We rent out powered exoskeletons for warehouse work and look after the fleet ourselves, so every repair comes out of our own pocket. For the new hip joint I need a frameless brushless torque motor: just the stator and the rotor. The joint already has the bearings, gearing, brake and drive. We'll build 5,000 a year, and I'd like to make each motor for under €80.

The joint housing is aluminium and takes the heat away. It has an 85 mm H7 bore, ending in a step with an 83 mm bore that the stator stops against. There's 5 mm free behind the step. The rotor gets bonded onto a 52 mm hollow shaft that runs true to the housing within 0.05 mm. Keep the motor within 32 mm deep and 500 g, because people wear this thing. It has to give 2 N m continuously and 5 N m in bursts, and still turn at 3,042 rpm at 2 N m. The drive runs on 48 V and gives 16 A continuous and 44 A peak (rms in each lead). It wants three on/off position signals, 120 electrical degrees apart, on a 5 V supply, and a 10 kΩ thermistor. It trips when the winding reads 110 °C.

The joint gets sweat and damp air but no hosing down, and the winding has to survive that. Leads chafe in a moving joint, so a technician with a soldering iron must be able to replace one without opening the motor up.

---

**What the joint asks of two bare rings**

The housing and the shaft leave a ring between 52 and 85 mm for everything magnetic. The peak of 5 N m acts at the 31 mm bore radius as 5 / 0.031 = 161 N. Giving 2 N m at 16 A without a break sets the copper's heat, and turning adds losses in the steel. Damp rules out an open winding, and lead repair calls for joints that stay reachable.

Lengths below are measured from the front of the core, on the lead side.

**Slots, poles and length**

| Choice | Taken | Alternative | Why it loses |
|---|---|---|---|
| Winding | 24 teeth, one coil on each | Distributed winding, 84 slots for 28 poles | Slot pitch at the bore is π × 62 / 84 = 2.3 mm, too little for a tooth and a winding needle |
| Poles | 28 | 20, with the same winding factor of 0.933 | Each pole carries 1.4 times the flux; the yoke rises from 1.1 to 1.5 T before the winding adds its own field |
| Core length | 16.1 mm | 19.4 mm, which fills the 32 mm depth | At about 20 g per mm it adds 66 g and passes the 500 g |
| Rim | Magnetic steel sleeve | Aluminium sleeve | The yoke is left with 1.24 mm of sheet, at 1.8 T |
| Position sensing | Latches standing below the board | Chips flat on its underside | The magnets end 2.5 mm short of that face |

The yoke carries half a tooth's flux. I estimate 71 µWb per pole, still to be tested, so the yoke sees 35.5 µWb / (2.04 × 16.1 mm²) = 1.1 T with the sleeve's 0.8 mm included.

**Turns, torque and voltage**

Each tooth gets 15.5 turns of 0.7 mm copper, with eight coils in series per phase and the phases in delta. The flux linkage is 8 × 15.5 × 71 µWb × 0.933 = 8.2 mWb. With 14 pole pairs this gives 0.012 V/rpm, or 0.115 V s/rad.

- Continuous torque: each phase carries 16 / √3 = 9.2 A, so 3 × (0.115 / √2) × 9.2 = 2.24 N m.
- Peak torque: 44 A gives 5.8 N m after an allowance for saturation. Both figures are for cold magnets.
- Hot magnets: at 80 °C both fall by 7%, to 2.08 and 5.4 N m. A core of 42 sheets would give 1.9 and 4.9 N m there, short of both targets, so it has 46.
- Speed: at 3,042 rpm the back-EMF is 36.6 V and the resistance takes 3.8 V. The rest of the 48 V is there for the inductance.
- Heat: a phase is about 6.4 m long and has 0.29 Ω. The loss is 3 × 9.2² × 0.29 = 74 W cold, and about 100 W at 110 °C.

Nine turns lie against the tooth and the rest in their grooves at the wide end of the slot. That leaves a 1.9 mm lane for a 1.6 mm needle. The half turn brings the link between neighbouring coils to the rear, away from the sensors.

Shared over 24 teeth, the peak force bends each root by 6.7 N × 9.1 mm / 39 mm³ = 1.6 MPa. Strength sets nothing here.

**A rim that stays true to the bore**

The magnetic gap is 0.5 mm, so the housing seat must run true to the bore. The sleeve is bonded over the core with 0.04 mm of glue a side, and the core stops on its rear lip. The stator is potted with stock left on the rim. Then the resin is turned, the bore honed and the rim ground on a mandrel in that bore. Sweat would corrode the bare tooth faces, so they get 0.03 mm of epoxy lacquer last, which leaves 0.47 mm of the gap free, or 0.42 mm with the shaft 0.05 mm out of true. The resin behind the sleeve is 82.2 mm across and passes the 83 mm step with 0.4 mm a side.

**Rotor**

The 28 magnets are 2.7 mm thick and sit on flats 55.6 mm apart. Their crowns have a 12 mm radius against cogging. The steel behind them is 1.8 mm thick, and 1.55 mm over the glue relief.

If the motor runs away to 48 / 0.012 = 4,000 rpm, a 1.75 g magnet pulls with about 9 N on 81 mm² of glue, or 0.11 MPa. Fresh epoxy holds over 10 MPa; what heat and sweat leave of that has to be tested. I leave out a retaining band, which would take up part of the gap.

**Sensors that find their own place**

Three latches sit 60° apart. With 14 pole pairs that is 840 electrical degrees, the same as 120. The magnets reach 3.3 mm past the core and the latches start at 2.8 mm. The front cap has forks that hold each latch with 0.06 mm a side at its foot, about 1.5 electrical degrees. The forks therefore centre and clock the board too.

**Materials and processes at 5,000 a year**

| Piece | Count | Material | Process and what it asks |
|---|---|---|---|
| Sleeve | 1 | Stainless steel 430 | Turned from tube, ground after potting |
| Lamination | 46 | M270-35A | Progressive die; rounded slot corners; tooth faces lacquered after the rim is ground |
| Slot liner | 24 | PET, 0.15 mm | Die cut, creased hot |
| Front and rear cap | 1 each | PPS-GF40 | Injection moulded without slides; 0.5° draft, sunk gates |
| Phase winding | 3 | Enamelled copper | Needle wound, one length per phase |
| Potting | 1 | Bakelite | Cast under vacuum, then turned; stock on turned faces |
| Ring board | 1 | FR4, 1.2 mm | Four layers of 2 oz copper |
| Rotor ring | 1 | Steel C45, blackened | Turned, flats milled |
| Magnet | 28 | NdFeB N45SH, nickel plated | Bought, ground to order |
| Hall latch, thermistor | 3, 1 | – | Bought |
| Lead sleeving | 6 | Glass braid | Bought, cut to length |

The price aim decides two of these. Sheet of 0.35 mm needs 46 pieces, where 0.2 mm sheet would lose less at 710 Hz but need about 80. PET film in the slots is cheaper than aramid laminate, and the 110 °C trip allows it because it is rated for about 130 °C.

**Wires, leads and repair**

The phases' crossovers run side by side under the board. The six winding ends are sleeved and rise through the board, which closes the delta. The face of the board stays free of resin, with three phase pads and seven signal pads. The motor has no cables of its own, so a chafed lead is unsoldered and replaced there. Sweat would corrode the bare solder, so the whole face is brushed with acrylic lacquer once the leads are on. For a repair, solvent takes it off the pad, and the new joint is lacquered again. A burnt winding or dead latch means a new stator, because the potting can't be opened.

**Order of assembly**

1. Bake the varnished sheets into one core and bond it into the sleeve.
2. Peg on the rear cap, slide in the liners and shut them in with the front cap.
3. Wind the three phases, lay down their crossovers and sleeve the leads.
4. Lower the board, with its sensors, into the forks and onto the posts. Solder the six ends.
5. Pot, cure, turn, hone and grind. Mask the rim and lacquer the tooth faces.
6. Glue the magnets to the ring. In the joint, bond the rim into the housing, which takes the torque, and then lead the rotor in on a guide, because the magnets pull sideways. Solder on the leads and lacquer the face of the board.

**Check against the brief**

| Target | Verdict |
|---|---|
| 2 N m continuous, 5 N m peak | To be tested; 2.24 and 5.8 N m cold, 2.08 and 5.4 N m with magnets at 80 °C. That leaves about 4% in hand on an estimated flux, which must be measured before the number of sheets is fixed. Bursts at 44 A last 0.7 s turning and 0.3 s at standstill; whether that is long enough for the joint is still to be settled |
| Giving 2 N m without tripping | To be tested when turning; the housing must take about 100 W from the copper, and the steel's losses on top at speed. Missed at standstill, where the drive may lower it to 1.5 N m after nearly 5 s |
| 3,042 rpm at 2 N m on 48 V | To be tested; depends on the inductance and on the steel's losses. At 25 W these drag by 25 / 319 = 0.08 N m, all that the hot motor has in hand, so they must be worked out before the number of sheets is fixed |
| 85 mm bore, 83 mm step, 52 mm shaft | Met; 3.3 mm stands behind the step, where 5 mm is free |
| 32 mm deep | Met, 28.7 mm over the solder |
| 500 g | Met, 439 g |
| Position signals and thermistor | Spacing met, as are 5 V (the latches work from 4.5 V) and 10 kΩ; field at the latches to be tested, as the magnets overlap them by only 0.5 mm |
| Sweat and damp | To be tested; the winding is sealed, and the tooth faces and the solder have only their lacquer. The rotor ring's blackening hardly stops rust, which could creep under the magnets; it needs a lacquer too, which isn't in the model yet |
| Lead repair | Met; all ten pads lie on the open face |
| €80 | Not costed; served by the 0.35 mm sheet and the PET liners, but needs quotes for 5,000 a year before release |

One weak spot can't stay on a joint that people wear. The one thermistor lies by a phase C coil, so a stall that heats another phase is read late. So is a turning burst at 44 A, as 100 × (44 / 16)² = 756 W warms the 66 g of copper by nearly 30 K a second, and the PET may pass its 130 °C. So the drive also has to count the heat of each phase, whose current follows from those in the leads. Between the trip and 130 °C a phase's copper takes up 22 g × 0.385 J/(g K) × 20 K = 169 J. At 0.41 Ω hot that is 413 A²s, and I allow 400 A²s on top of the steady 9.2 A. When turning, 44 A then lasts 0.7 s. At standstill one phase can take twice its mean heat, so 44 A lasts 0.3 s and 16 A nearly 5 s. After that the drive holds every phase to 9.2 A until the excess has been made up by running below it. Whether the joint's drive can count this way has to be settled, and the limit has to be proven with the rotor locked and the housing at its hottest, before anyone wears the motor.

Other weak spots:
- The solid sleeve carries alternating flux and will have eddy losses at speed. This stays open: if they cost too much torque or heat, the sleeve must be thinner and the yoke thicker.
- The crossovers have only enamel and resin between them, which I judge enough at 48 V.
- The resin over the caps' rings is only 0.2 mm thick. If it cracks in the damp test, the rings need a thinner wall.

**Short of steady torque at standstill**

With every phase held to 9.2 A, the hot motor gives 2.08 / √2 = 1.5 N m in its worst position. The test with the rotor locked must show how much heat one phase can shed below 130 °C. Either the limit can then be eased, or the winding needs a better path for its heat into the housing, which the model that follows doesn't have. This and the proof of the limit hold up its release, the proof first.

design.py (build123d, millimetres) builds the pieces and their assembly, and ends with product, the parts list, where each made piece names the folder of its shop programs.

FILE: design.py
"""Frameless brushless torque motor, 85 mm: 24 slots, 28 poles, potted stator with a Hall board."""

import collections
import functools
import math

from build123d import *


# Each piece is built about the motor's axis Z, which points to the board; z = 0 is the front of the stack.
# Angles run anticlockwise from +X, looking at the board.
RIM_D = 85  # housing seat, ISO 286 h7
SHAFT_D = 52  # shaft seat, ISO 286 H7
LENGTH = 28.7
BORE_D = 62
RATED_NM, PEAK_NM = 2, 5
RATED_RPM = 3042

# Core
TEETH = 24
TOOTH_PITCH = 360 / TEETH
SLOT_OPENING = 2.5
LAMINATIONS = 46
LAMINATION_T = 0.35
STACK = LAMINATIONS * LAMINATION_T
STEM_W = 3.8
TIP_BACK = 31.9  # from the axis along a tooth, to the back of its tip
SLOT_FLOOR = 40.07  # from the axis along a tooth, to the yoke
SLOT_CORNER_R = 0.4
TIP_CORNER_R = 0.2
KEY_HOLES, KEY_HOLE_W, KEY_R = 6, 1.2, 40.1  # in the roots of teeth, for the stacking pins and then the caps' pegs
KEY_HOLE_L = 1.5  # oblong along the radius: the flanks centre and clock a cap, and the length takes the scatter of its shrinkage

# Sleeve
SLEEVE_BORE_D = 83.4
CORE_D = SLEEVE_BORE_D - 0.08  # leaves the bond line
SLEEVE_FRONT = 0.4
SLEEVE_REAR = -17.4
SLEEVE_EDGE = 0.2
SLEEVE_LEAD_IN = 0.3  # for the stack at the front, and into the host's housing at the rear

# Slot liner
LINER_T = 0.15
LINER_CUFF = 0.5  # past each end of the stack, into the caps
LINER_FLAP = 0.9  # under the tooth tip

# End caps
CAP_D, CAP_BORE_D = 81.75, 80  # the ring behind the coils
CAP_H = 3  # of the ring and the guards
CAP_DRAFT = 0.5  # degrees
CAP_WALL = (CAP_D - CAP_BORE_D) / 2
CAP_PLAY = 0.05  # a side, at the liners, the pegs and the latches
REBATE = LINER_CUFF + 0.1  # takes the liners' cuffs
FORMER_R = STEM_W / 2 + LINER_T  # the half-round back of a finger, flush with the liners
FORMER_Z = 0.15  # its centre over the stack
GUARD_AT, GUARD_T, GUARD_W = 32.15, 0.9, 5.7  # keeps the end turns from the bore
PEG_L, PEG_LEAD_IN = 1.5, 0.3
POSTS, POST_AT, POST_T, POST_W = 8, 40.25, 1.1, 3  # over slots, to carry the board's outer edge
FIRST_POST_ANGLE = 30  # keeps the posts off the gates' pockets and the thermistor
INNER_POST_ANGLES = (22.5, 262.5, 322.5)  # these guards, and those beside the latches, rise to its inner edge
FORK_LEAD_IN = 0.4
GATE_ANGLES = (90, 270)  # over two slots
GATE_POCKET_W, GATE_POCKET_DEPTH = 2.3, 0.5  # keeps a gate's stub inside the ring's outline, clear of the sleeve's lip and under the resin
GATE_AT = CAP_D / 2 - GATE_POCKET_DEPTH
GATE_PAD_W = 3  # stands between two coils, and keeps the ring's wall behind a pocket
GATE_FLANK, GATE_FLARE = 45, 1  # degrees, and the length along the radius, of the sides of pad and pocket

# Winding: 15.5 turns on each tooth and 8 coils in series, in delta. That gives 0.012 V/rpm and 0.19 ohm between terminals,
# 2.24 N m at 16 A and 5.8 N m at 44 A, with the magnets cold.
# The second layer lies at the wide end of the slot, which leaves a lane of 1.9 between two coils for a needle of 1.6.
COPPER_D = 0.7  # enamelled to IEC 60317-13, grade 2
WIRE_D = 0.78
WIRE_PITCH = 0.8
NESTING = WIRE_PITCH * math.sin(math.radians(60))  # the second layer lies in the grooves of the first
WIRE_BEND_R = 0.8
TURNS = 15.5  # the half turn brings the link between two neighbouring coils to the rear, away from the latches
FIRST_LAYER = 9  # turns
FIRST_TURN = SLOT_FLOOR - LINER_T - (FIRST_LAYER - 0.5) * WIRE_PITCH  # from the axis along a tooth
COIL_HALF = FORMER_R + WIRE_PITCH / 2
CROWN = FORMER_Z + COIL_HALF + WIRE_PITCH  # of the second layer's end turns, to the wire's middle
CLIMB = 0.12  # the turn that climbs to the second layer stands out by this
VALLEY_Z, VALLEY_ASIDE = 3.1, 0.6  # a wire runs outward between two coils at this height, and this far beside the slot's middle
VALLEY_R = 35  # a track inside this radius is reached without such a run
TRACK_Z = 4.8  # crossovers and leads run side by side at this height, each on a track of its own
TRACK_EASE = 3  # degrees of straight at each end of a crossover
SLEEVING_D, SLEEVING_BORE_D = 1.3, 0.8
SLEEVING_START = 1  # before a lead rises from the valley
PAIRS = 4
Run = collections.namedtuple("Run", "start bends end")  # wire, straight from bend to bend
Phase = collections.namedtuple("Phase", "slot sense track pads")
# Beside the angles of a phase's two pads: the slot between its first two coils, their sense, and the radius of its crossovers
PHASES = {"A": Phase(300, -1, 34.3, (310.5, 21)), "B": Phase(270, 1, 35.9, (271, 0.5)), "C": Phase(240, -1, 39, (253, 327))}

# Board
BOARD_D = 81.4
BOARD_BORE_D = 62.6
BOARD_T = 1.2
BOARD_TOP = 7
BOARD_SEAT = BOARD_TOP - BOARD_T
FLAT_ANGLE, FLAT_AT = 67.5, 40.25
NOTCH_ANGLES, NOTCH_R = (119, 195), 0.9
PAD_R = 37.4
WINDING_PAD = (9.6, 3.2)
WINDING_HOLE_D, WINDING_LAND_D = 1.1, 1.8  # the land is that of the inner and under layers
WINDING_PAD_ANGLES = [angle for phase in PHASES.values() for angle in phase.pads]
PHASE_PAD = (4.3, 3)
PHASE_PAD_ANGLES = {"V": 284, "U": 292, "W": 300}
SIGNALS = ("VCC", "GND", "HC", "HB", "HA", "L1", "L2")
SIGNAL_PAD = (2.1, 1.1)
SIGNAL_R, SIGNAL_ANGLE, SIGNAL_PITCH = 38.5, 229.3, 1.5
HALL_ANGLES, HALL_R, HALL_PITCH = (210, 150, 90), 32.3, 1.27  # 60 degrees apart: 120 electrical
CHIP_R, CHIP_OFFSET = 33.7, 6  # a pull-up and a capacitor lie this many degrees to each side of a sensor
NTC_ANGLE, NTC_R, NTC_PITCH = 241, 39.4, 2
LEAD_HOLE_D = 0.7

# Solder
MOUND_H = 1
SMALL_MOUND_H = 0.5
JOINT_D = 1.05
WIRE_TIP = 0.6  # a winding's end stands this far into its mound
LEAD_TIP = 0.25  # the same for a sensor's lead

# Sensors
HALL_CASE = (1.5, 4.1, 3)  # TO-92S: thick, wide, high, with its leads in the middle plane
HALL_BEVEL = 0.7
HALL_FOOT = BOARD_SEAT - HALL_CASE[2]
HALL_LEAD = 0.4
BEAD = (3, 1.1, 1.6)  # long, thick, high
BEAD_EDGE_R = 0.3
BEAD_FOOT = 2.3  # over the stack
BEAD_LEAD_D = 0.3

# Potting
RESIN_D = 82.2
RESIN_REAR = BOARD_TOP + MOUND_H - LENGTH
RESIN_EDGE_R = 0.8  # far end
RESIN_ROOT_R = 0.4
COLLAR_T = 0.3  # of the resin that is left on the sleeve's front face
COIL_PLAY, WIRE_PLAY = 0.1, 0.01  # round a coil, and round a single wire, in the resin
LINER_PLAY = 0.01

POLES = 28
AIR_GAP = 0.5
RING_FLATS = 55.6  # across the magnets' seats
MAGNET_W, MAGNET_L = 4.6, 19.4
MAGNET_T = BORE_D / 2 - AIR_GAP - RING_FLATS / 2
MAGNET_CROWN_R = 12  # tighter than the bore, against cogging
MAGNET_GRAMS = 1.75
SHOULDER_D, SHOULDER_T = 57.4, 0.8  # the magnets stop on it
RING_CHAMFER = 0.5
MAGNET_EDGE_R = 0.2
RELIEF_D, RELIEF_L, RELIEF_RAMP = 52.5, 9, 20  # holds the shaft's adhesive


def turned(angle, x, y=0, z=0):
    """The point (x, y, z), turned about the motor's axis."""
    return Vector(x, y, z).rotate(Axis.Z, angle)


def on_tooth(along, aside):
    """A point of the slot that lies on +X, measured along and aside from the tooth on its clockwise side."""
    point = turned(-TOOTH_PITCH / 2, along, aside)
    return point.X, point.Y


def ring_places(radius, angles):
    return [Rot(0, 0, angle) * Pos(radius, 0) for angle in angles]


def tooth_angles(count):
    """That many teeth, evenly spaced."""
    return [TOOTH_PITCH / 2 + k * 360 / count for k in range(count)]


def slot_wall():
    """Corners of a slot's clockwise half, from behind the tooth tip to the middle of the floor."""
    return [on_tooth(TIP_BACK, STEM_W / 2), on_tooth(SLOT_FLOOR, STEM_W / 2), (SLOT_FLOOR / math.cos(math.radians(TOOTH_PITCH / 2)), 0)]


def slot_outline():
    """Corners (x, y, radius) of a slot's punch, which runs on into the bore."""
    lean = math.radians(TOOTH_PITCH / 2)
    neck = (TIP_BACK - SLOT_OPENING / 2 * math.sin(lean)) / math.cos(lean)
    half = [(BORE_D / 2 - 1, -SLOT_OPENING / 2, TIP_CORNER_R), (neck, -SLOT_OPENING / 2, TIP_CORNER_R), *[(x, y, SLOT_CORNER_R) for x, y in slot_wall()]]
    return half + [(x, -y, r) for x, y, r in half[-2::-1]]


def liner_outline():
    """Corners of a liner's outer face, from flap to flap."""
    half = [on_tooth(TIP_BACK, STEM_W / 2 + LINER_FLAP), *slot_wall()]
    return half + [(x, -y) for x, y in half[-2::-1]]


@functools.cache
def slotted_disc():
    with BuildSketch() as slot:
        Polygon(*[corner[:2] for corner in slot_outline()], align=None)
        for x, y, radius in slot_outline():
            fillet(slot.vertices().sort_by_distance((x, y, 0))[0], radius)
    with BuildSketch() as disc:
        Circle(CORE_D / 2)
        with PolarLocations(0, TEETH):
            add(slot.sketch, mode=Mode.SUBTRACT)
    return disc.sketch


def make_lamination():
    """One sheet of the core."""
    with BuildPart() as lamination:
        extrude(slotted_disc(), LAMINATION_T)
        Hole(BORE_D / 2)
        with BuildSketch():
            with Locations(*ring_places(KEY_R, tooth_angles(KEY_HOLES))):
                SlotOverall(KEY_HOLE_L, KEY_HOLE_W)
        extrude(amount=LAMINATION_T, mode=Mode.SUBTRACT)
    return lamination.part


def make_sleeve():
    """The rim that seats in the host's housing; the stack stops on its lip."""
    with BuildPart() as sleeve:
        with BuildSketch(Plane.XZ) as wall:
            Polygon((RIM_D / 2, SLEEVE_REAR), (RIM_D / 2, SLEEVE_FRONT), (SLEEVE_BORE_D / 2, SLEEVE_FRONT),
                    (SLEEVE_BORE_D / 2, -STACK), (RESIN_D / 2, -STACK), (RESIN_D / 2, SLEEVE_REAR), align=None)
            chamfer(wall.vertices().group_by(Axis.Y)[0].sort_by(Axis.X)[-1], SLEEVE_LEAD_IN)
            chamfer(wall.vertices().group_by(Axis.Y)[-1].sort_by(Axis.X)[-1], SLEEVE_EDGE)
            chamfer(wall.vertices().group_by(Axis.Y)[-1].sort_by(Axis.X)[0], SLEEVE_LEAD_IN)
        revolve(axis=Axis.Z)
    return sleeve.part


@functools.cache
def make_slot_liner():
    with BuildPart() as liner:
        with BuildSketch(Plane.XY.offset(LINER_CUFF)):
            with BuildLine():
                FilletPolyline(*liner_outline(), radius=SLOT_CORNER_R)
                offset(amount=LINER_T, side=Side.LEFT)
            make_face()
        extrude(amount=-STACK - 2 * LINER_CUFF)
    return liner.part


def hall_case_sketch():
    """A TO-92S case seen along its leads; its bevelled face looks at the rotor."""
    with BuildSketch() as case:
        Rectangle(*HALL_CASE[:2])
        chamfer(case.vertices().group_by(Axis.X)[0], HALL_BEVEL)
    return case.sketch


def cap_finger():
    """Covers the end of the tooth along +X: a foot between the liners' cuffs, and a half-round former that overhangs them and carries the end turns."""
    with BuildPart() as finger:
        with BuildSketch(Plane.YZ.offset(TIP_BACK)):
            with Locations((0, FORMER_Z)):
                Circle(FORMER_R)
            with Locations((0, REBATE)):
                Rectangle(2 * STEM_W, STEM_W, align=(Align.CENTER, Align.MAX), mode=Mode.SUBTRACT)
                Rectangle(STEM_W - 2 * CAP_PLAY, REBATE, align=(Align.CENTER, Align.MAX))
        extrude(amount=KEY_R + KEY_HOLE_W / 2 - TIP_BACK)
    return finger.part


def cap_upstand(at, thick, wide, height):
    """A drafted wall that stands across +X."""
    with BuildPart() as upstand:
        with BuildSketch(Plane.XY.offset(REBATE)):
            with Locations((at, 0)):
                Rectangle(thick, wide)
        extrude(amount=height - REBATE, taper=CAP_DRAFT)
    return upstand.part


def gate_wedge(at, wide, draft):
    """A wedge as high as the ring. Its narrow face stands across +X, and its sides flare outward."""
    with BuildPart() as wedge:
        with BuildSketch(Plane.XY.offset(REBATE)):
            with Locations((at, 0)):
                Trapezoid(wide + 2 * GATE_FLARE / math.tan(math.radians(GATE_FLANK)), GATE_FLARE, GATE_FLANK, rotation=90, align=(Align.CENTER, Align.MAX))
        extrude(amount=CAP_H - REBATE, taper=draft)
    return wedge.part


@functools.cache
def make_rear_cap():
    """Insulates and rounds the ends of the teeth, and shuts the liners in. It is pegged to the stack, and its ring stands clear of the liners' cuffs"""
    with BuildPart() as cap:
        with Locations(*ring_places(KEY_R, tooth_angles(KEY_HOLES))):
            Cylinder(KEY_HOLE_W / 2 - CAP_PLAY, PEG_L, align=(Align.CENTER, Align.CENTER, Align.MAX))
        chamfer(cap.edges().group_by(Axis.Z)[0], PEG_LEAD_IN)
        with Locations(*ring_places(0, tooth_angles(TEETH))):
            add(cap_finger())
            add(cap_upstand(GUARD_AT, GUARD_T, GUARD_W, CAP_H))
        with BuildSketch(Plane.XZ):
            with Locations(((CAP_D + CAP_BORE_D) / 4, REBATE)):
                Trapezoid(CAP_WALL, CAP_H - REBATE, 90 - CAP_DRAFT, align=(Align.CENTER, Align.MIN))
        revolve(axis=Axis.Z)
        with Locations(*ring_places(0, GATE_ANGLES)):
            add(gate_wedge(GATE_AT - CAP_WALL, GATE_PAD_W, CAP_DRAFT))
            add(gate_wedge(GATE_AT, GATE_POCKET_W, -CAP_DRAFT), mode=Mode.SUBTRACT)
    return cap.part


def latch_seat():
    """The room of a latch between two posts, with a lead-in at its mouth."""
    with BuildPart() as seat:
        for z, play in ((HALL_FOOT - FORK_LEAD_IN, CAP_PLAY), (BOARD_SEAT - FORK_LEAD_IN, 2 * CAP_PLAY), (BOARD_SEAT, FORK_LEAD_IN)):
            with BuildSketch(Plane.XY.offset(z)):
                offset(hall_case_sketch(), play, kind=Kind.INTERSECTION)
        loft(ruled=True)
    return seat.part


@functools.cache
def make_front_cap():
    """The rear cap's shape, with posts that seat the board. Three pairs of them are forks, which centre and clock the latches, and with them the board"""
    forks = [angle + way * TOOTH_PITCH / 2 for angle in HALL_ANGLES for way in (-1, 1)]
    with BuildPart() as cap:
        add(make_rear_cap())
        with PolarLocations(0, POSTS, FIRST_POST_ANGLE):
            add(cap_upstand(POST_AT, POST_T, POST_W, BOARD_SEAT))
        with Locations(*ring_places(0, [*forks, *INNER_POST_ANGLES])):
            add(cap_upstand(GUARD_AT, GUARD_T, GUARD_W, BOARD_SEAT))
        with Locations(*HALL_PLACES):
            add(latch_seat(), mode=Mode.SUBTRACT)
    return cap.part


def raised(point, z):
    return Vector(point.X, point.Y, z)


def bearing(point):
    return math.degrees(math.atan2(point.Y, point.X))


def bend(before, corner, after, radius=WIRE_BEND_R):
    into, out = (corner - before).normalized(), (after - corner).normalized()
    setback = radius * math.tan(math.radians(into.get_angle(out)) / 2)
    return Edge.make_tangent_arc(corner - into * setback, into, corner + out * setback)


def bent_run(*corners, radius=WIRE_BEND_R):
    return Run(corners[0], [bend(*three, radius) for three in zip(corners, corners[1:], corners[2:])], corners[-1])


def coil_wires(tooth, side):
    """Where a coil's wires lie in the slots: along that side of the tooth and back along the other, outward in the first layer and inward in the second."""
    first = [(k // 2, COIL_HALF) for k in range(2 * FIRST_LAYER)]
    second = [(FIRST_LAYER - 1.5 - (k + 1) // 2, COIL_HALF + NESTING) for k in range(round(2 * TURNS) - len(first))]
    return [turned(tooth, FIRST_TURN + seat * WIRE_PITCH, side * (-1) ** k * aside) for k, (seat, aside) in enumerate(first + second)]


def arch(start, end, crown):
    """A half turn between two wires that run along the slots."""
    radius = math.copysign((end - start).length / 2, crown)
    return Edge.make_three_point_arc(raised(start, crown - radius), raised((start + end) / 2, crown), raised(end, crown - radius))


def end_turns(wires, from_rear):
    """The arches that join a coil's wires over the two caps in turn. There the second layer crosses the first, and doesn't nest."""
    crowns = [CROWN - WIRE_PITCH * (k < 2 * FIRST_LAYER) + CLIMB * (k == 2 * FIRST_LAYER) for k in range(1, len(wires))]
    return [arch(a, b, crown if k % 2 == from_rear else -STACK - crown) for k, (a, b, crown) in enumerate(zip(wires, wires[1:], crowns), 1)]


def pair_link(start, end):
    """From a coil to its neighbour, at the rear, over the first layer of one of the two."""
    return bent_run(raised(start, -STACK), raised(start, -STACK - CROWN), raised(end, -STACK - CROWN), raised(end, -STACK), radius=COIL_HALF)


def way_out(wire, radius):
    """Corners from a coil's end to the track of that radius: along the valley, under the tracks before it, and up."""
    slot = round(bearing(wire) / TOOTH_PITCH) * TOOTH_PITCH
    foot = turned(slot, radius, math.copysign(VALLEY_ASIDE, bearing(wire) - slot), VALLEY_Z)
    return [wire, raised(wire, VALLEY_Z), *[foot] * (radius > VALLEY_R), raised(foot, TRACK_Z)]


def crossover(start, end, radius):
    """From one pair of coils to the next, clockwise round the ring."""
    leave, arrive = way_out(start, radius), way_out(end, radius)
    half = (bearing(leave[-1]) - bearing(arrive[-1])) % 360 / 2
    middle = turned(bearing(leave[-1]) - half, radius / math.cos(math.radians(half - TRACK_EASE)), 0, TRACK_Z)
    return Run(start, [*bent_run(*leave, middle).bends, bend(leave[-1], middle, arrive[-1], radius), *bent_run(middle, *arrive[::-1]).bends], end)


def lead_corners(wire, pad):
    """From a coil's end up through its pad in the board; it rises straight from the valley if the pad is near."""
    *valley, top = way_out(wire, PAD_R)
    under = turned(pad, PAD_R, 0, TRACK_Z)
    return [*valley, *[top] * ((top - under).length > 2 * WIRE_BEND_R), under, raised(under, BOARD_TOP + WIRE_TIP)]


@functools.cache
def phase_layout(name):
    """A phase's eight coils, and the nine runs before, between and after them."""
    phase, coils = PHASES[name], []
    for pair in range(PAIRS):
        slot, side = phase.slot - pair * 360 / PAIRS, phase.sense * (-1) ** pair
        coils += [coil_wires(slot + TOOTH_PITCH / 2, side), coil_wires(slot - TOOTH_PITCH / 2, side)]
    between = [crossover(before[-1], after[0], phase.track) if k % 2 else pair_link(before[-1], after[0])
               for k, (before, after) in enumerate(zip(coils, coils[1:]))]
    return coils, [bent_run(*lead_corners(coils[0][0], phase.pads[0])[::-1]), *between, bent_run(*lead_corners(coils[-1][-1], phase.pads[1]))]


def phase_run(name):
    """A phase's whole wire, from its start pad to its end pad."""
    coils, runs = phase_layout(name)
    return Run(runs[0].start, [arc for k, (run, wires) in enumerate(zip(runs, [*coils, []])) for arc in run.bends + end_turns(wires, k % 2)], runs[-1].end)


def sleeving_run(name, end):
    """The part of a phase's first (0) or last (1) lead that is sleeved: from the valley to the board."""
    coils, _ = phase_layout(name)
    _, mouth, foot, *rest, tip = lead_corners(coils[-end][-end], PHASES[name].pads[end])
    return bent_run(foot + (mouth - foot).normalized() * SLEEVING_START, foot, *rest, raised(tip, BOARD_SEAT))


def round_wire(run, diameter, bore=0):
    straights = [Edge.make_line(a, b) for a, b in zip([run.start, *[arc @ 1 for arc in run.bends]], [*[arc @ 0 for arc in run.bends], run.end])]
    path = Wire([edge for both in zip(straights, run.bends) for edge in both] + straights[-1:])
    with BuildPart() as wire:
        with BuildSketch(Plane(run.start, z_dir=straights[0] % 0)):
            Circle(diameter / 2)
            if bore:
                Circle(bore / 2, mode=Mode.SUBTRACT)
        sweep(path=path, clean=False)
    return wire.part


def make_winding_a():
    """Phase A: class H enamelled copper, wound on its teeth in one length"""
    return round_wire(phase_run("A"), WIRE_D)


def make_winding_b():
    """Phase B, wound the other way round"""
    return round_wire(phase_run("B"), WIRE_D)


def make_winding_c():
    """Phase C"""
    return round_wire(phase_run("C"), WIRE_D)


def make_lead_sleeving(name, end):
    """Slipped over a lead before the board goes on"""
    return round_wire(sleeving_run(name, end), SLEEVING_D, SLEEVING_BORE_D)


def row_places(radius, angle, pitch, count):
    """A straight row, square to the radius at that angle, counted anticlockwise."""
    return [Rot(0, 0, angle) * Pos(radius, (k - (count - 1) / 2) * pitch) for k in range(count)]


WINDING_PLACES = ring_places(PAD_R, WINDING_PAD_ANGLES)
PHASE_PLACES = ring_places(PAD_R, PHASE_PAD_ANGLES.values())
SIGNAL_PLACES = row_places(SIGNAL_R, SIGNAL_ANGLE, SIGNAL_PITCH, len(SIGNALS))
HALL_PLACES = ring_places(HALL_R, HALL_ANGLES)
NTC_PLACE, = ring_places(NTC_R, [NTC_ANGLE])
LEAD_PLACES = [place for angle in HALL_ANGLES for place in row_places(HALL_R, angle, HALL_PITCH, 3)] + row_places(NTC_R, NTC_ANGLE, NTC_PITCH, 2)
REAR_CAP_PLACE = Pos(0, 0, -STACK) * Rot(0, 0, TOOTH_PITCH) * Rot(180, 0, 0)
NOTCH_PLACES = ring_places(BOARD_BORE_D / 2, NOTCH_ANGLES)


def board_sketch():
    with BuildSketch() as outline:
        Circle(BOARD_D / 2)
        Circle(BOARD_BORE_D / 2, mode=Mode.SUBTRACT)
        with Locations(*ring_places(FLAT_AT, [FLAT_ANGLE])):
            Rectangle(BOARD_D / 2, BOARD_D, align=(Align.MIN, Align.CENTER), mode=Mode.SUBTRACT)
        with Locations(*NOTCH_PLACES):
            Circle(NOTCH_R, mode=Mode.SUBTRACT)
    return outline.sketch


def make_ring_board():
    """Closes the delta, and carries the Hall latches, the thermistor and the pads for the host's leads."""
    with BuildPart() as board:
        extrude(board_sketch(), BOARD_T)
        with Locations(*WINDING_PLACES):
            Hole(WINDING_HOLE_D / 2)
        with Locations(*LEAD_PLACES):
            Hole(LEAD_HOLE_D / 2)
    return board.part


@functools.cache
def make_hall_latch():
    """Seats under the board over a slot opening, beside the magnets' overhang"""
    with BuildPart() as latch:
        with BuildSketch(Plane.XY.offset(HALL_FOOT)):
            add(hall_case_sketch())
        extrude(amount=HALL_CASE[2])
        with BuildSketch(Plane.XY.offset(HALL_FOOT)):
            with GridLocations(0, HALL_PITCH, 1, 3):
                Rectangle(HALL_LEAD, HALL_LEAD)
        extrude(amount=BOARD_TOP + LEAD_TIP - HALL_FOOT)
    return latch.part


@functools.cache
def make_thermistor():
    """The bead lies against an end turn."""
    with BuildPart() as thermistor:
        with BuildSketch(Plane.XY.offset(BEAD_FOOT)):
            SlotOverall(*BEAD[:2], rotation=90)
        extrude(amount=BEAD[2])
        fillet(thermistor.edges().filter_by(Plane.XY), BEAD_EDGE_R)
        with BuildSketch(Plane.XY.offset(BEAD_FOOT + BEAD[2] / 2)):
            with GridLocations(0, NTC_PITCH, 1, 2):
                Circle(BEAD_LEAD_D / 2)
        extrude(amount=BOARD_TOP + LEAD_TIP - BEAD_FOOT - BEAD[2] / 2)
    return thermistor.part


def solder_mound(size, height, rotation=0, lead=None, lead_tip=0):
    """Solder on an oblong pad; lead is the section of the wire whose end it covers."""
    with BuildPart() as mound:
        with BuildSketch():
            SlotOverall(*size, rotation=rotation)
        extrude(amount=height)
        fillet(mound.edges().group_by(Axis.Z)[-1], 0.95 * height)
        if lead:
            extrude(lead, lead_tip, mode=Mode.SUBTRACT)
    return mound.part


def make_winding_joint():
    return solder_mound(WINDING_PAD, MOUND_H, 90, Circle(WIRE_PITCH / 2), WIRE_TIP)


def make_phase_tinning():
    return solder_mound(PHASE_PAD, MOUND_H)


def make_signal_tinning():
    return solder_mound(SIGNAL_PAD, SMALL_MOUND_H)


def make_lead_joint():
    """The solder on a sensor's lead."""
    with BuildPart() as joint:
        Cylinder(JOINT_D / 2, SMALL_MOUND_H, align=(Align.CENTER, Align.CENTER, Align.MIN))
        fillet(joint.edges().group_by(Axis.Z)[-1], 0.9 * SMALL_MOUND_H)
        Box(HALL_LEAD, HALL_LEAD, LEAD_TIP, align=(Align.CENTER, Align.CENTER, Align.MIN), mode=Mode.SUBTRACT)
    return joint.part


def coil_room():
    """The room of one coil and of the liners' walls on the tooth along +X, taken as filled by two whole layers. At the front it is square where the wires rise"""
    margin = WIRE_D / 2 + COIL_PLAY
    wide = 2 * (COIL_HALF + NESTING + margin)
    with BuildPart() as room:
        with BuildSketch(Plane.YZ.offset(TIP_BACK)):
            with Locations((0, -STACK / 2)):
                SlotOverall(STACK + 2 * (CROWN + margin), wide, rotation=90)
            Rectangle(wide, CAP_H, align=(Align.CENTER, Align.MIN))
        extrude(amount=SLOT_FLOOR - TIP_BACK)
        with Locations((TIP_BACK, 0, -STACK / 2)):
            Box(2 * TIP_CORNER_R, 2 * (COIL_HALF + margin), STACK)
    return room.part


@functools.cache
def resin_blank():
    """The resin's outline as turned. It leaves a collar on the sleeve's front face, and a narrow rim round both edges of the board."""
    bore, outside = BORE_D / 2, RESIN_D / 2
    edge, collar = RIM_D / 2 - SLEEVE_EDGE, SLEEVE_FRONT + COLLAR_T
    with BuildPart() as blank:
        with BuildSketch(Plane.XZ) as section:
            Polygon((bore, RESIN_REAR), (outside, RESIN_REAR), (outside, SLEEVE_REAR), (CAP_D / 2, SLEEVE_REAR), (CAP_D / 2, 0), (SLEEVE_BORE_D / 2, 0),
                    (SLEEVE_BORE_D / 2, SLEEVE_FRONT - SLEEVE_LEAD_IN), (SLEEVE_BORE_D / 2 + SLEEVE_LEAD_IN, SLEEVE_FRONT), (edge, SLEEVE_FRONT),
                    (edge, collar), (outside, collar), (outside, BOARD_TOP), (bore, BOARD_TOP), align=None)
            fillet(section.vertices().group_by(Axis.Y)[0], RESIN_EDGE_R)
            fillet(section.vertices().sort_by_distance((outside, collar))[0], RESIN_ROOT_R)
        revolve(axis=Axis.Z)
        with BuildSketch(Plane.XY.offset(BOARD_SEAT)):
            add(board_sketch())
        extrude(amount=BOARD_T, mode=Mode.SUBTRACT)
    return blank.part


@functools.cache
def make_potting():
    with BuildPart() as potting:
        add(resin_blank())
        extrude(slotted_disc(), -STACK, mode=Mode.SUBTRACT)
        with BuildSketch(Plane.XY.offset(CAP_H)):  # one room for the liners' floors and the caps' rings
            Circle(CAP_D / 2 + CAP_PLAY)
            RegularPolygon(SLOT_FLOOR - LINER_T - LINER_PLAY, TEETH, major_radius=False, mode=Mode.SUBTRACT)
        extrude(amount=-STACK - 2 * CAP_H, mode=Mode.SUBTRACT)
        with Locations(*ring_places(0, tooth_angles(TEETH))):
            add(coil_room(), mode=Mode.SUBTRACT)
        add([make_front_cap(), REAR_CAP_PLACE * make_rear_cap()], mode=Mode.SUBTRACT)
        add([round_wire(run, WIRE_D + 2 * WIRE_PLAY) for name in PHASES for run in phase_layout(name)[1]], mode=Mode.SUBTRACT)
        add([round_wire(sleeving_run(name, end), SLEEVING_D) for name in PHASES for end in (0, 1)], mode=Mode.SUBTRACT)
        with BuildSketch(Plane.XY.offset(HALL_FOOT)):
            with Locations(*HALL_PLACES):
                add(hall_case_sketch())
        extrude(amount=HALL_CASE[2], mode=Mode.SUBTRACT)
        with BuildSketch(Plane.XY.offset(BEAD_FOOT)):
            with Locations(NTC_PLACE):
                SlotOverall(*BEAD[:2], rotation=90)
        extrude(amount=BOARD_SEAT - BEAD_FOOT, mode=Mode.SUBTRACT)
    return potting.part


def make_rotor_ring():
    """Back iron with a flat seat for each magnet; bonded on the host's shaft"""
    with BuildPart() as ring:
        with BuildSketch():
            RegularPolygon(RING_FLATS / 2, POLES, major_radius=False, rotation=180 / POLES)
        extrude(amount=MAGNET_L)
        with BuildSketch():
            Circle(SHOULDER_D / 2)
        extrude(amount=-SHOULDER_T)
        Hole(SHAFT_D / 2)
        chamfer(ring.edges().filter_by(GeomType.CIRCLE).group_by(SortBy.RADIUS)[0], RING_CHAMFER)
        with BuildSketch(Plane.XZ):
            with Locations((SHAFT_D / 2, (MAGNET_L - SHOULDER_T) / 2)):
                Trapezoid(RELIEF_L, (RELIEF_D - SHAFT_D) / 2, RELIEF_RAMP, rotation=-90, align=(Align.CENTER, Align.MIN))
        revolve(axis=Axis.Z, mode=Mode.SUBTRACT)
    return ring.part


def make_magnet():
    """Loaf section: a flat back on the ring, a crown to the air gap"""
    with BuildPart() as magnet:
        with BuildSketch() as loaf:
            with BuildLine():
                side = MAGNET_T - MAGNET_CROWN_R + math.sqrt(MAGNET_CROWN_R ** 2 - (MAGNET_W / 2) ** 2)
                back = Polyline((side, MAGNET_W / 2), (0, MAGNET_W / 2), (0, -MAGNET_W / 2), (side, -MAGNET_W / 2))
                ThreePointArc(back @ 1, (MAGNET_T, 0), back @ 0)
            make_face()
            fillet(loaf.vertices(), MAGNET_EDGE_R)
        extrude(amount=MAGNET_L)
    return magnet.part


if __name__ == "__main__":
    motor = Location((0, 0, RIM_D / 2), (90, 0, 0))
    on_board = motor * Pos(0, 0, BOARD_TOP)
    rotor = motor * Pos(0, 0, -STACK)
    lamination, liner, latch, magnet = make_lamination(), make_slot_liner(), make_hall_latch(), make_magnet()
    winding_joint, phase_tinning, signal_tinning, lead_joint = make_winding_joint(), make_phase_tinning(), make_signal_tinning(), make_lead_joint()
    pole_angles = [k * 360 / POLES for k in range(POLES)]
    seats = ring_places(RING_FLATS / 2, pole_angles)

    assembly = Compound(children=[
        motor * make_sleeve(),  # Sleeve-1
        *[motor * Pos(0, 0, k * LAMINATION_T - STACK) * lamination for k in range(LAMINATIONS)],  # Lamination
        *[motor * Rot(0, 0, k * TOOTH_PITCH) * liner for k in range(TEETH)],  # Slot liner
        motor * make_front_cap(),  # Front cap-1
        motor * REAR_CAP_PLACE * make_rear_cap(),  # Rear cap-1
        motor * make_winding_a(),  # Winding A-1
        motor * make_winding_b(),  # Winding B-1
        motor * make_winding_c(),  # Winding C-1
        motor * make_lead_sleeving("A", 0),  # Sleeving A start-1
        motor * make_lead_sleeving("A", 1),  # Sleeving A end-1
        motor * make_lead_sleeving("B", 0),  # Sleeving B start-1
        motor * make_lead_sleeving("B", 1),  # Sleeving B end-1
        motor * make_lead_sleeving("C", 0),  # Sleeving C start-1
        motor * make_lead_sleeving("C", 1),  # Sleeving C end-1
        motor * make_potting(),  # Potting-1
        motor * Pos(0, 0, BOARD_SEAT) * make_ring_board(),  # Ring board-1
        *[motor * place * latch for place in HALL_PLACES],  # Hall latch
        motor * NTC_PLACE * make_thermistor(),  # Thermistor-1
        *[on_board * place * winding_joint for place in WINDING_PLACES],  # Winding joint
        *[on_board * place * phase_tinning for place in PHASE_PLACES],  # Phase pad solder
        *[on_board * place * signal_tinning for place in SIGNAL_PLACES],  # Signal pad solder
        *[on_board * place * lead_joint for place in LEAD_PLACES],  # Lead joint
        rotor * make_rotor_ring(),  # Rotor ring-1
        *[rotor * seat * magnet for seat in seats[0::2]],  # North magnet
        *[rotor * seat * magnet for seat in seats[1::2]],  # South magnet
    ])

    def copies(piece, count):
        return [f"{piece}-{k + 1}" for k in range(count)]

    laminations, liners = copies("Lamination", LAMINATIONS), copies("Slot liner", TEETH)
    windings = [f"Winding {phase}-1" for phase in PHASES]
    caps = ["Front cap-1", "Rear cap-1"]
    sleeving_pieces = [f"Sleeving {phase} {end}" for phase in PHASES for end in ("start", "end")]
    sleevings = [f"{piece}-1" for piece in sleeving_pieces]
    sensors = copies("Hall latch", len(HALL_PLACES)) + ["Thermistor-1"]
    winding_joints, lead_joints = copies("Winding joint", len(WINDING_PLACES)), copies("Lead joint", len(LEAD_PLACES))
    tinning = copies("Phase pad solder", len(PHASE_PLACES)) + copies("Signal pad solder", len(SIGNAL_PLACES))
    magnets = copies("North magnet", POLES // 2) + copies("South magnet", POLES // 2)
    front, rear = [0, -1, 0], [0, 1, 0]
    centre = [0, STACK / 2, RIM_D / 2]
    solder = {"bought": "solder Sn96.5Ag3Cu0.5", "material": "tin", "finish": "tin"}
    magnet_grade = f"magnet NdFeB N45SH, nickel plated, ground to order, loaf {MAGNET_L} x {MAGNET_W} x {MAGNET_T:.1f}"

    product = {
        "name": "Frameless brushless torque motor, 85 mm",
        "yearly": 5000,
        "part_of": "robot joint",
        "stands": False,
        "mounted": ["Sleeve-1"],
        "pieces": {
            "Sleeve": {"folder": "sleeve", "material": "stainless steel 430", "finish": "#d0ccd2 stainless steel"},
            "Lamination": {"folder": "lamination", "material": "electrical steel M270-35A", "finish": "#8a7866 steel"},
            "Slot liner": {"folder": "slot_liner", "material": "PET", "finish": "#efe6cf plastic", "flexible": True},
            "Front cap": {"folder": "front_cap", "material": "PPS-GF40", "finish": "black plastic"},
            "Rear cap": {"folder": "rear_cap", "material": "PPS-GF40", "finish": "black plastic"},
            **{f"Winding {phase}": {"folder": f"winding_{phase.lower()}", "material": "copper", "finish": "copper", "flexible": True} for phase in PHASES},
            **{piece: {"bought": f"glass braid sleeving, class H, {SLEEVING_BORE_D} bore, cut for {piece.removeprefix('Sleeving ')}", "finish": "#efe6cf plastic", "grams": 0.01, "flexible": True}
               for piece in sleeving_pieces},
            "Potting": {"folder": "potting", "material": "bakelite", "finish": "black plastic"},
            "Ring board": {"folder": "ring_board", "material": "FR4", "finish": "black plastic"},
            "Hall latch": {"bought": "Hall latch SS41F, TO-92S, 4.5 to 24 V, open collector", "finish": "black plastic", "grams": 0.1},
            "Thermistor": {"bought": "NTC thermistor bead 10 kohm, B 3435", "finish": "black plastic", "grams": 0.05},
            "Winding joint": {**solder, "grams": 0.18},
            "Phase pad solder": {**solder, "grams": 0.07},
            "Signal pad solder": {**solder, "grams": 0.006},
            "Lead joint": {**solder, "grams": 0.002},
            "Rotor ring": {"folder": "rotor_ring", "material": "steel C45", "finish": "blackened steel"},
            "North magnet": {"bought": magnet_grade + ", north outward", "finish": "nickel", "grams": MAGNET_GRAMS},
            "South magnet": {"bought": magnet_grade + ", south outward", "finish": "nickel", "grams": MAGNET_GRAMS},
        },
        "bodies": {"stator": ["Sleeve-1"], "rotor": ["Rotor ring-1", *magnets]},
        "joins": [
            *[[sheet, "Sleeve-1", "glue"] for sheet in laminations],
            *[[a, b, "glue"] for a, b in zip(laminations, laminations[1:])],
            *[["Potting-1", inside, "overmould"] for inside in ("Sleeve-1", *laminations, *liners, *caps, *windings, *sleevings, *sensors, "Ring board-1")],
            *[[part, "Ring board-1", "solder"] for part in (*sensors, *winding_joints, *lead_joints, *tinning)],
            *[[joint, windings[k // 2], "solder"] for k, joint in enumerate(winding_joints)],
            *[[joint, sensors[k // 3], "solder"] for k, joint in enumerate(lead_joints)],
            *[[pole, "Rotor ring-1", "glue"] for pole in magnets],
        ],
        # The rotor runs on the host's shaft and bearings.
        "joints": [{"name": "rotor", "type": "hinge", "on": "stator", "moves": "rotor", "at": centre, "axis": front, "hosted": True}],
        "drives": [{"joint": "rotor", "by": ["Winding A-1", "Rotor ring-1"], "rated": RATED_NM, "peak": PEAK_NM, "speed": RATED_RPM * 6, "brake": False}],
        "order": [
            # The sheets are stacked on a mandrel and on pins through their key holes, and their varnish is baked under a press to one solid core.
            {"group": "core", "steps": [{"put": laminations[:1]}, *[{"put": [sheet], "from": front, "travel": 5} for sheet in laminations[1:]]]},
            {"put": ["Sleeve-1"]},
            {"put": ["@core"], "from": front, "travel": 20},
            {"put": ["Rear cap-1"], "from": rear, "travel": 10},
            {"put": liners, "from": front, "travel": 20},
            {"put": ["Front cap-1"], "from": front, "travel": 10},
            *[{"put": [f"Winding {phase}-1"], "in_place": "wound"} for phase in "CBA"],
            *[{"put": [sleeving], "in_place": "threaded"} for sleeving in sleevings],
            {"group": "board", "steps": [
                {"put": ["Ring board-1"]},
                {"put": sensors, "from": rear, "travel": 10},
                *[{"put": [joint], "from": front, "travel": 5} for joint in lead_joints + tinning]]},
            # The latches enter the front cap's forks and the board seats on its posts, where the mould then holds it down.
            {"put": ["@board"], "from": front, "travel": 15},
            {"put": winding_joints, "from": front, "travel": 5},
            # After the cure the resin is turned to size, the rim is ground true to the bore, and the tooth faces are lacquered.
            {"put": ["Potting-1"], "in_place": "poured"},
            # A comb centres each magnet on its flat while the glue cures.
            {"group": "rotor", "steps": [
                {"put": ["Rotor ring-1"]},
                {"put": magnets[:POLES // 2], "from": front, "travel": 25},
                {"put": magnets[POLES // 2:], "from": front, "travel": 25}]},
            {"put": ["@rotor"], "from": rear, "travel": 30},
        ],
        # Rails, all from the host's drive, which also holds the stop circuit: 48 V three-phase, 16 A rated and 44 A peak, to pads U, V and W;
        # 5 V, 30 mA to pads VCC and GND for the three latches, which answer on HA, HB and HC; the thermistor is read between L1 and L2.
        # The motor has tinned pads; the leads and their strain relief are the host's.
        "cables": [],
        "show": [{"move": {"rotor": 720}, "seconds": 3, "steady": True}, {"move": {"rotor": 540}, "seconds": 1.5}, {"move": {"rotor": 720}, "seconds": 1.5}],
        "spec": {"size": [RIM_D, LENGTH, RIM_D], "grams": 439, "volts": 48, "loads": [{"joint": "rotor", "newton_metres": PEAK_NM}]},
    }
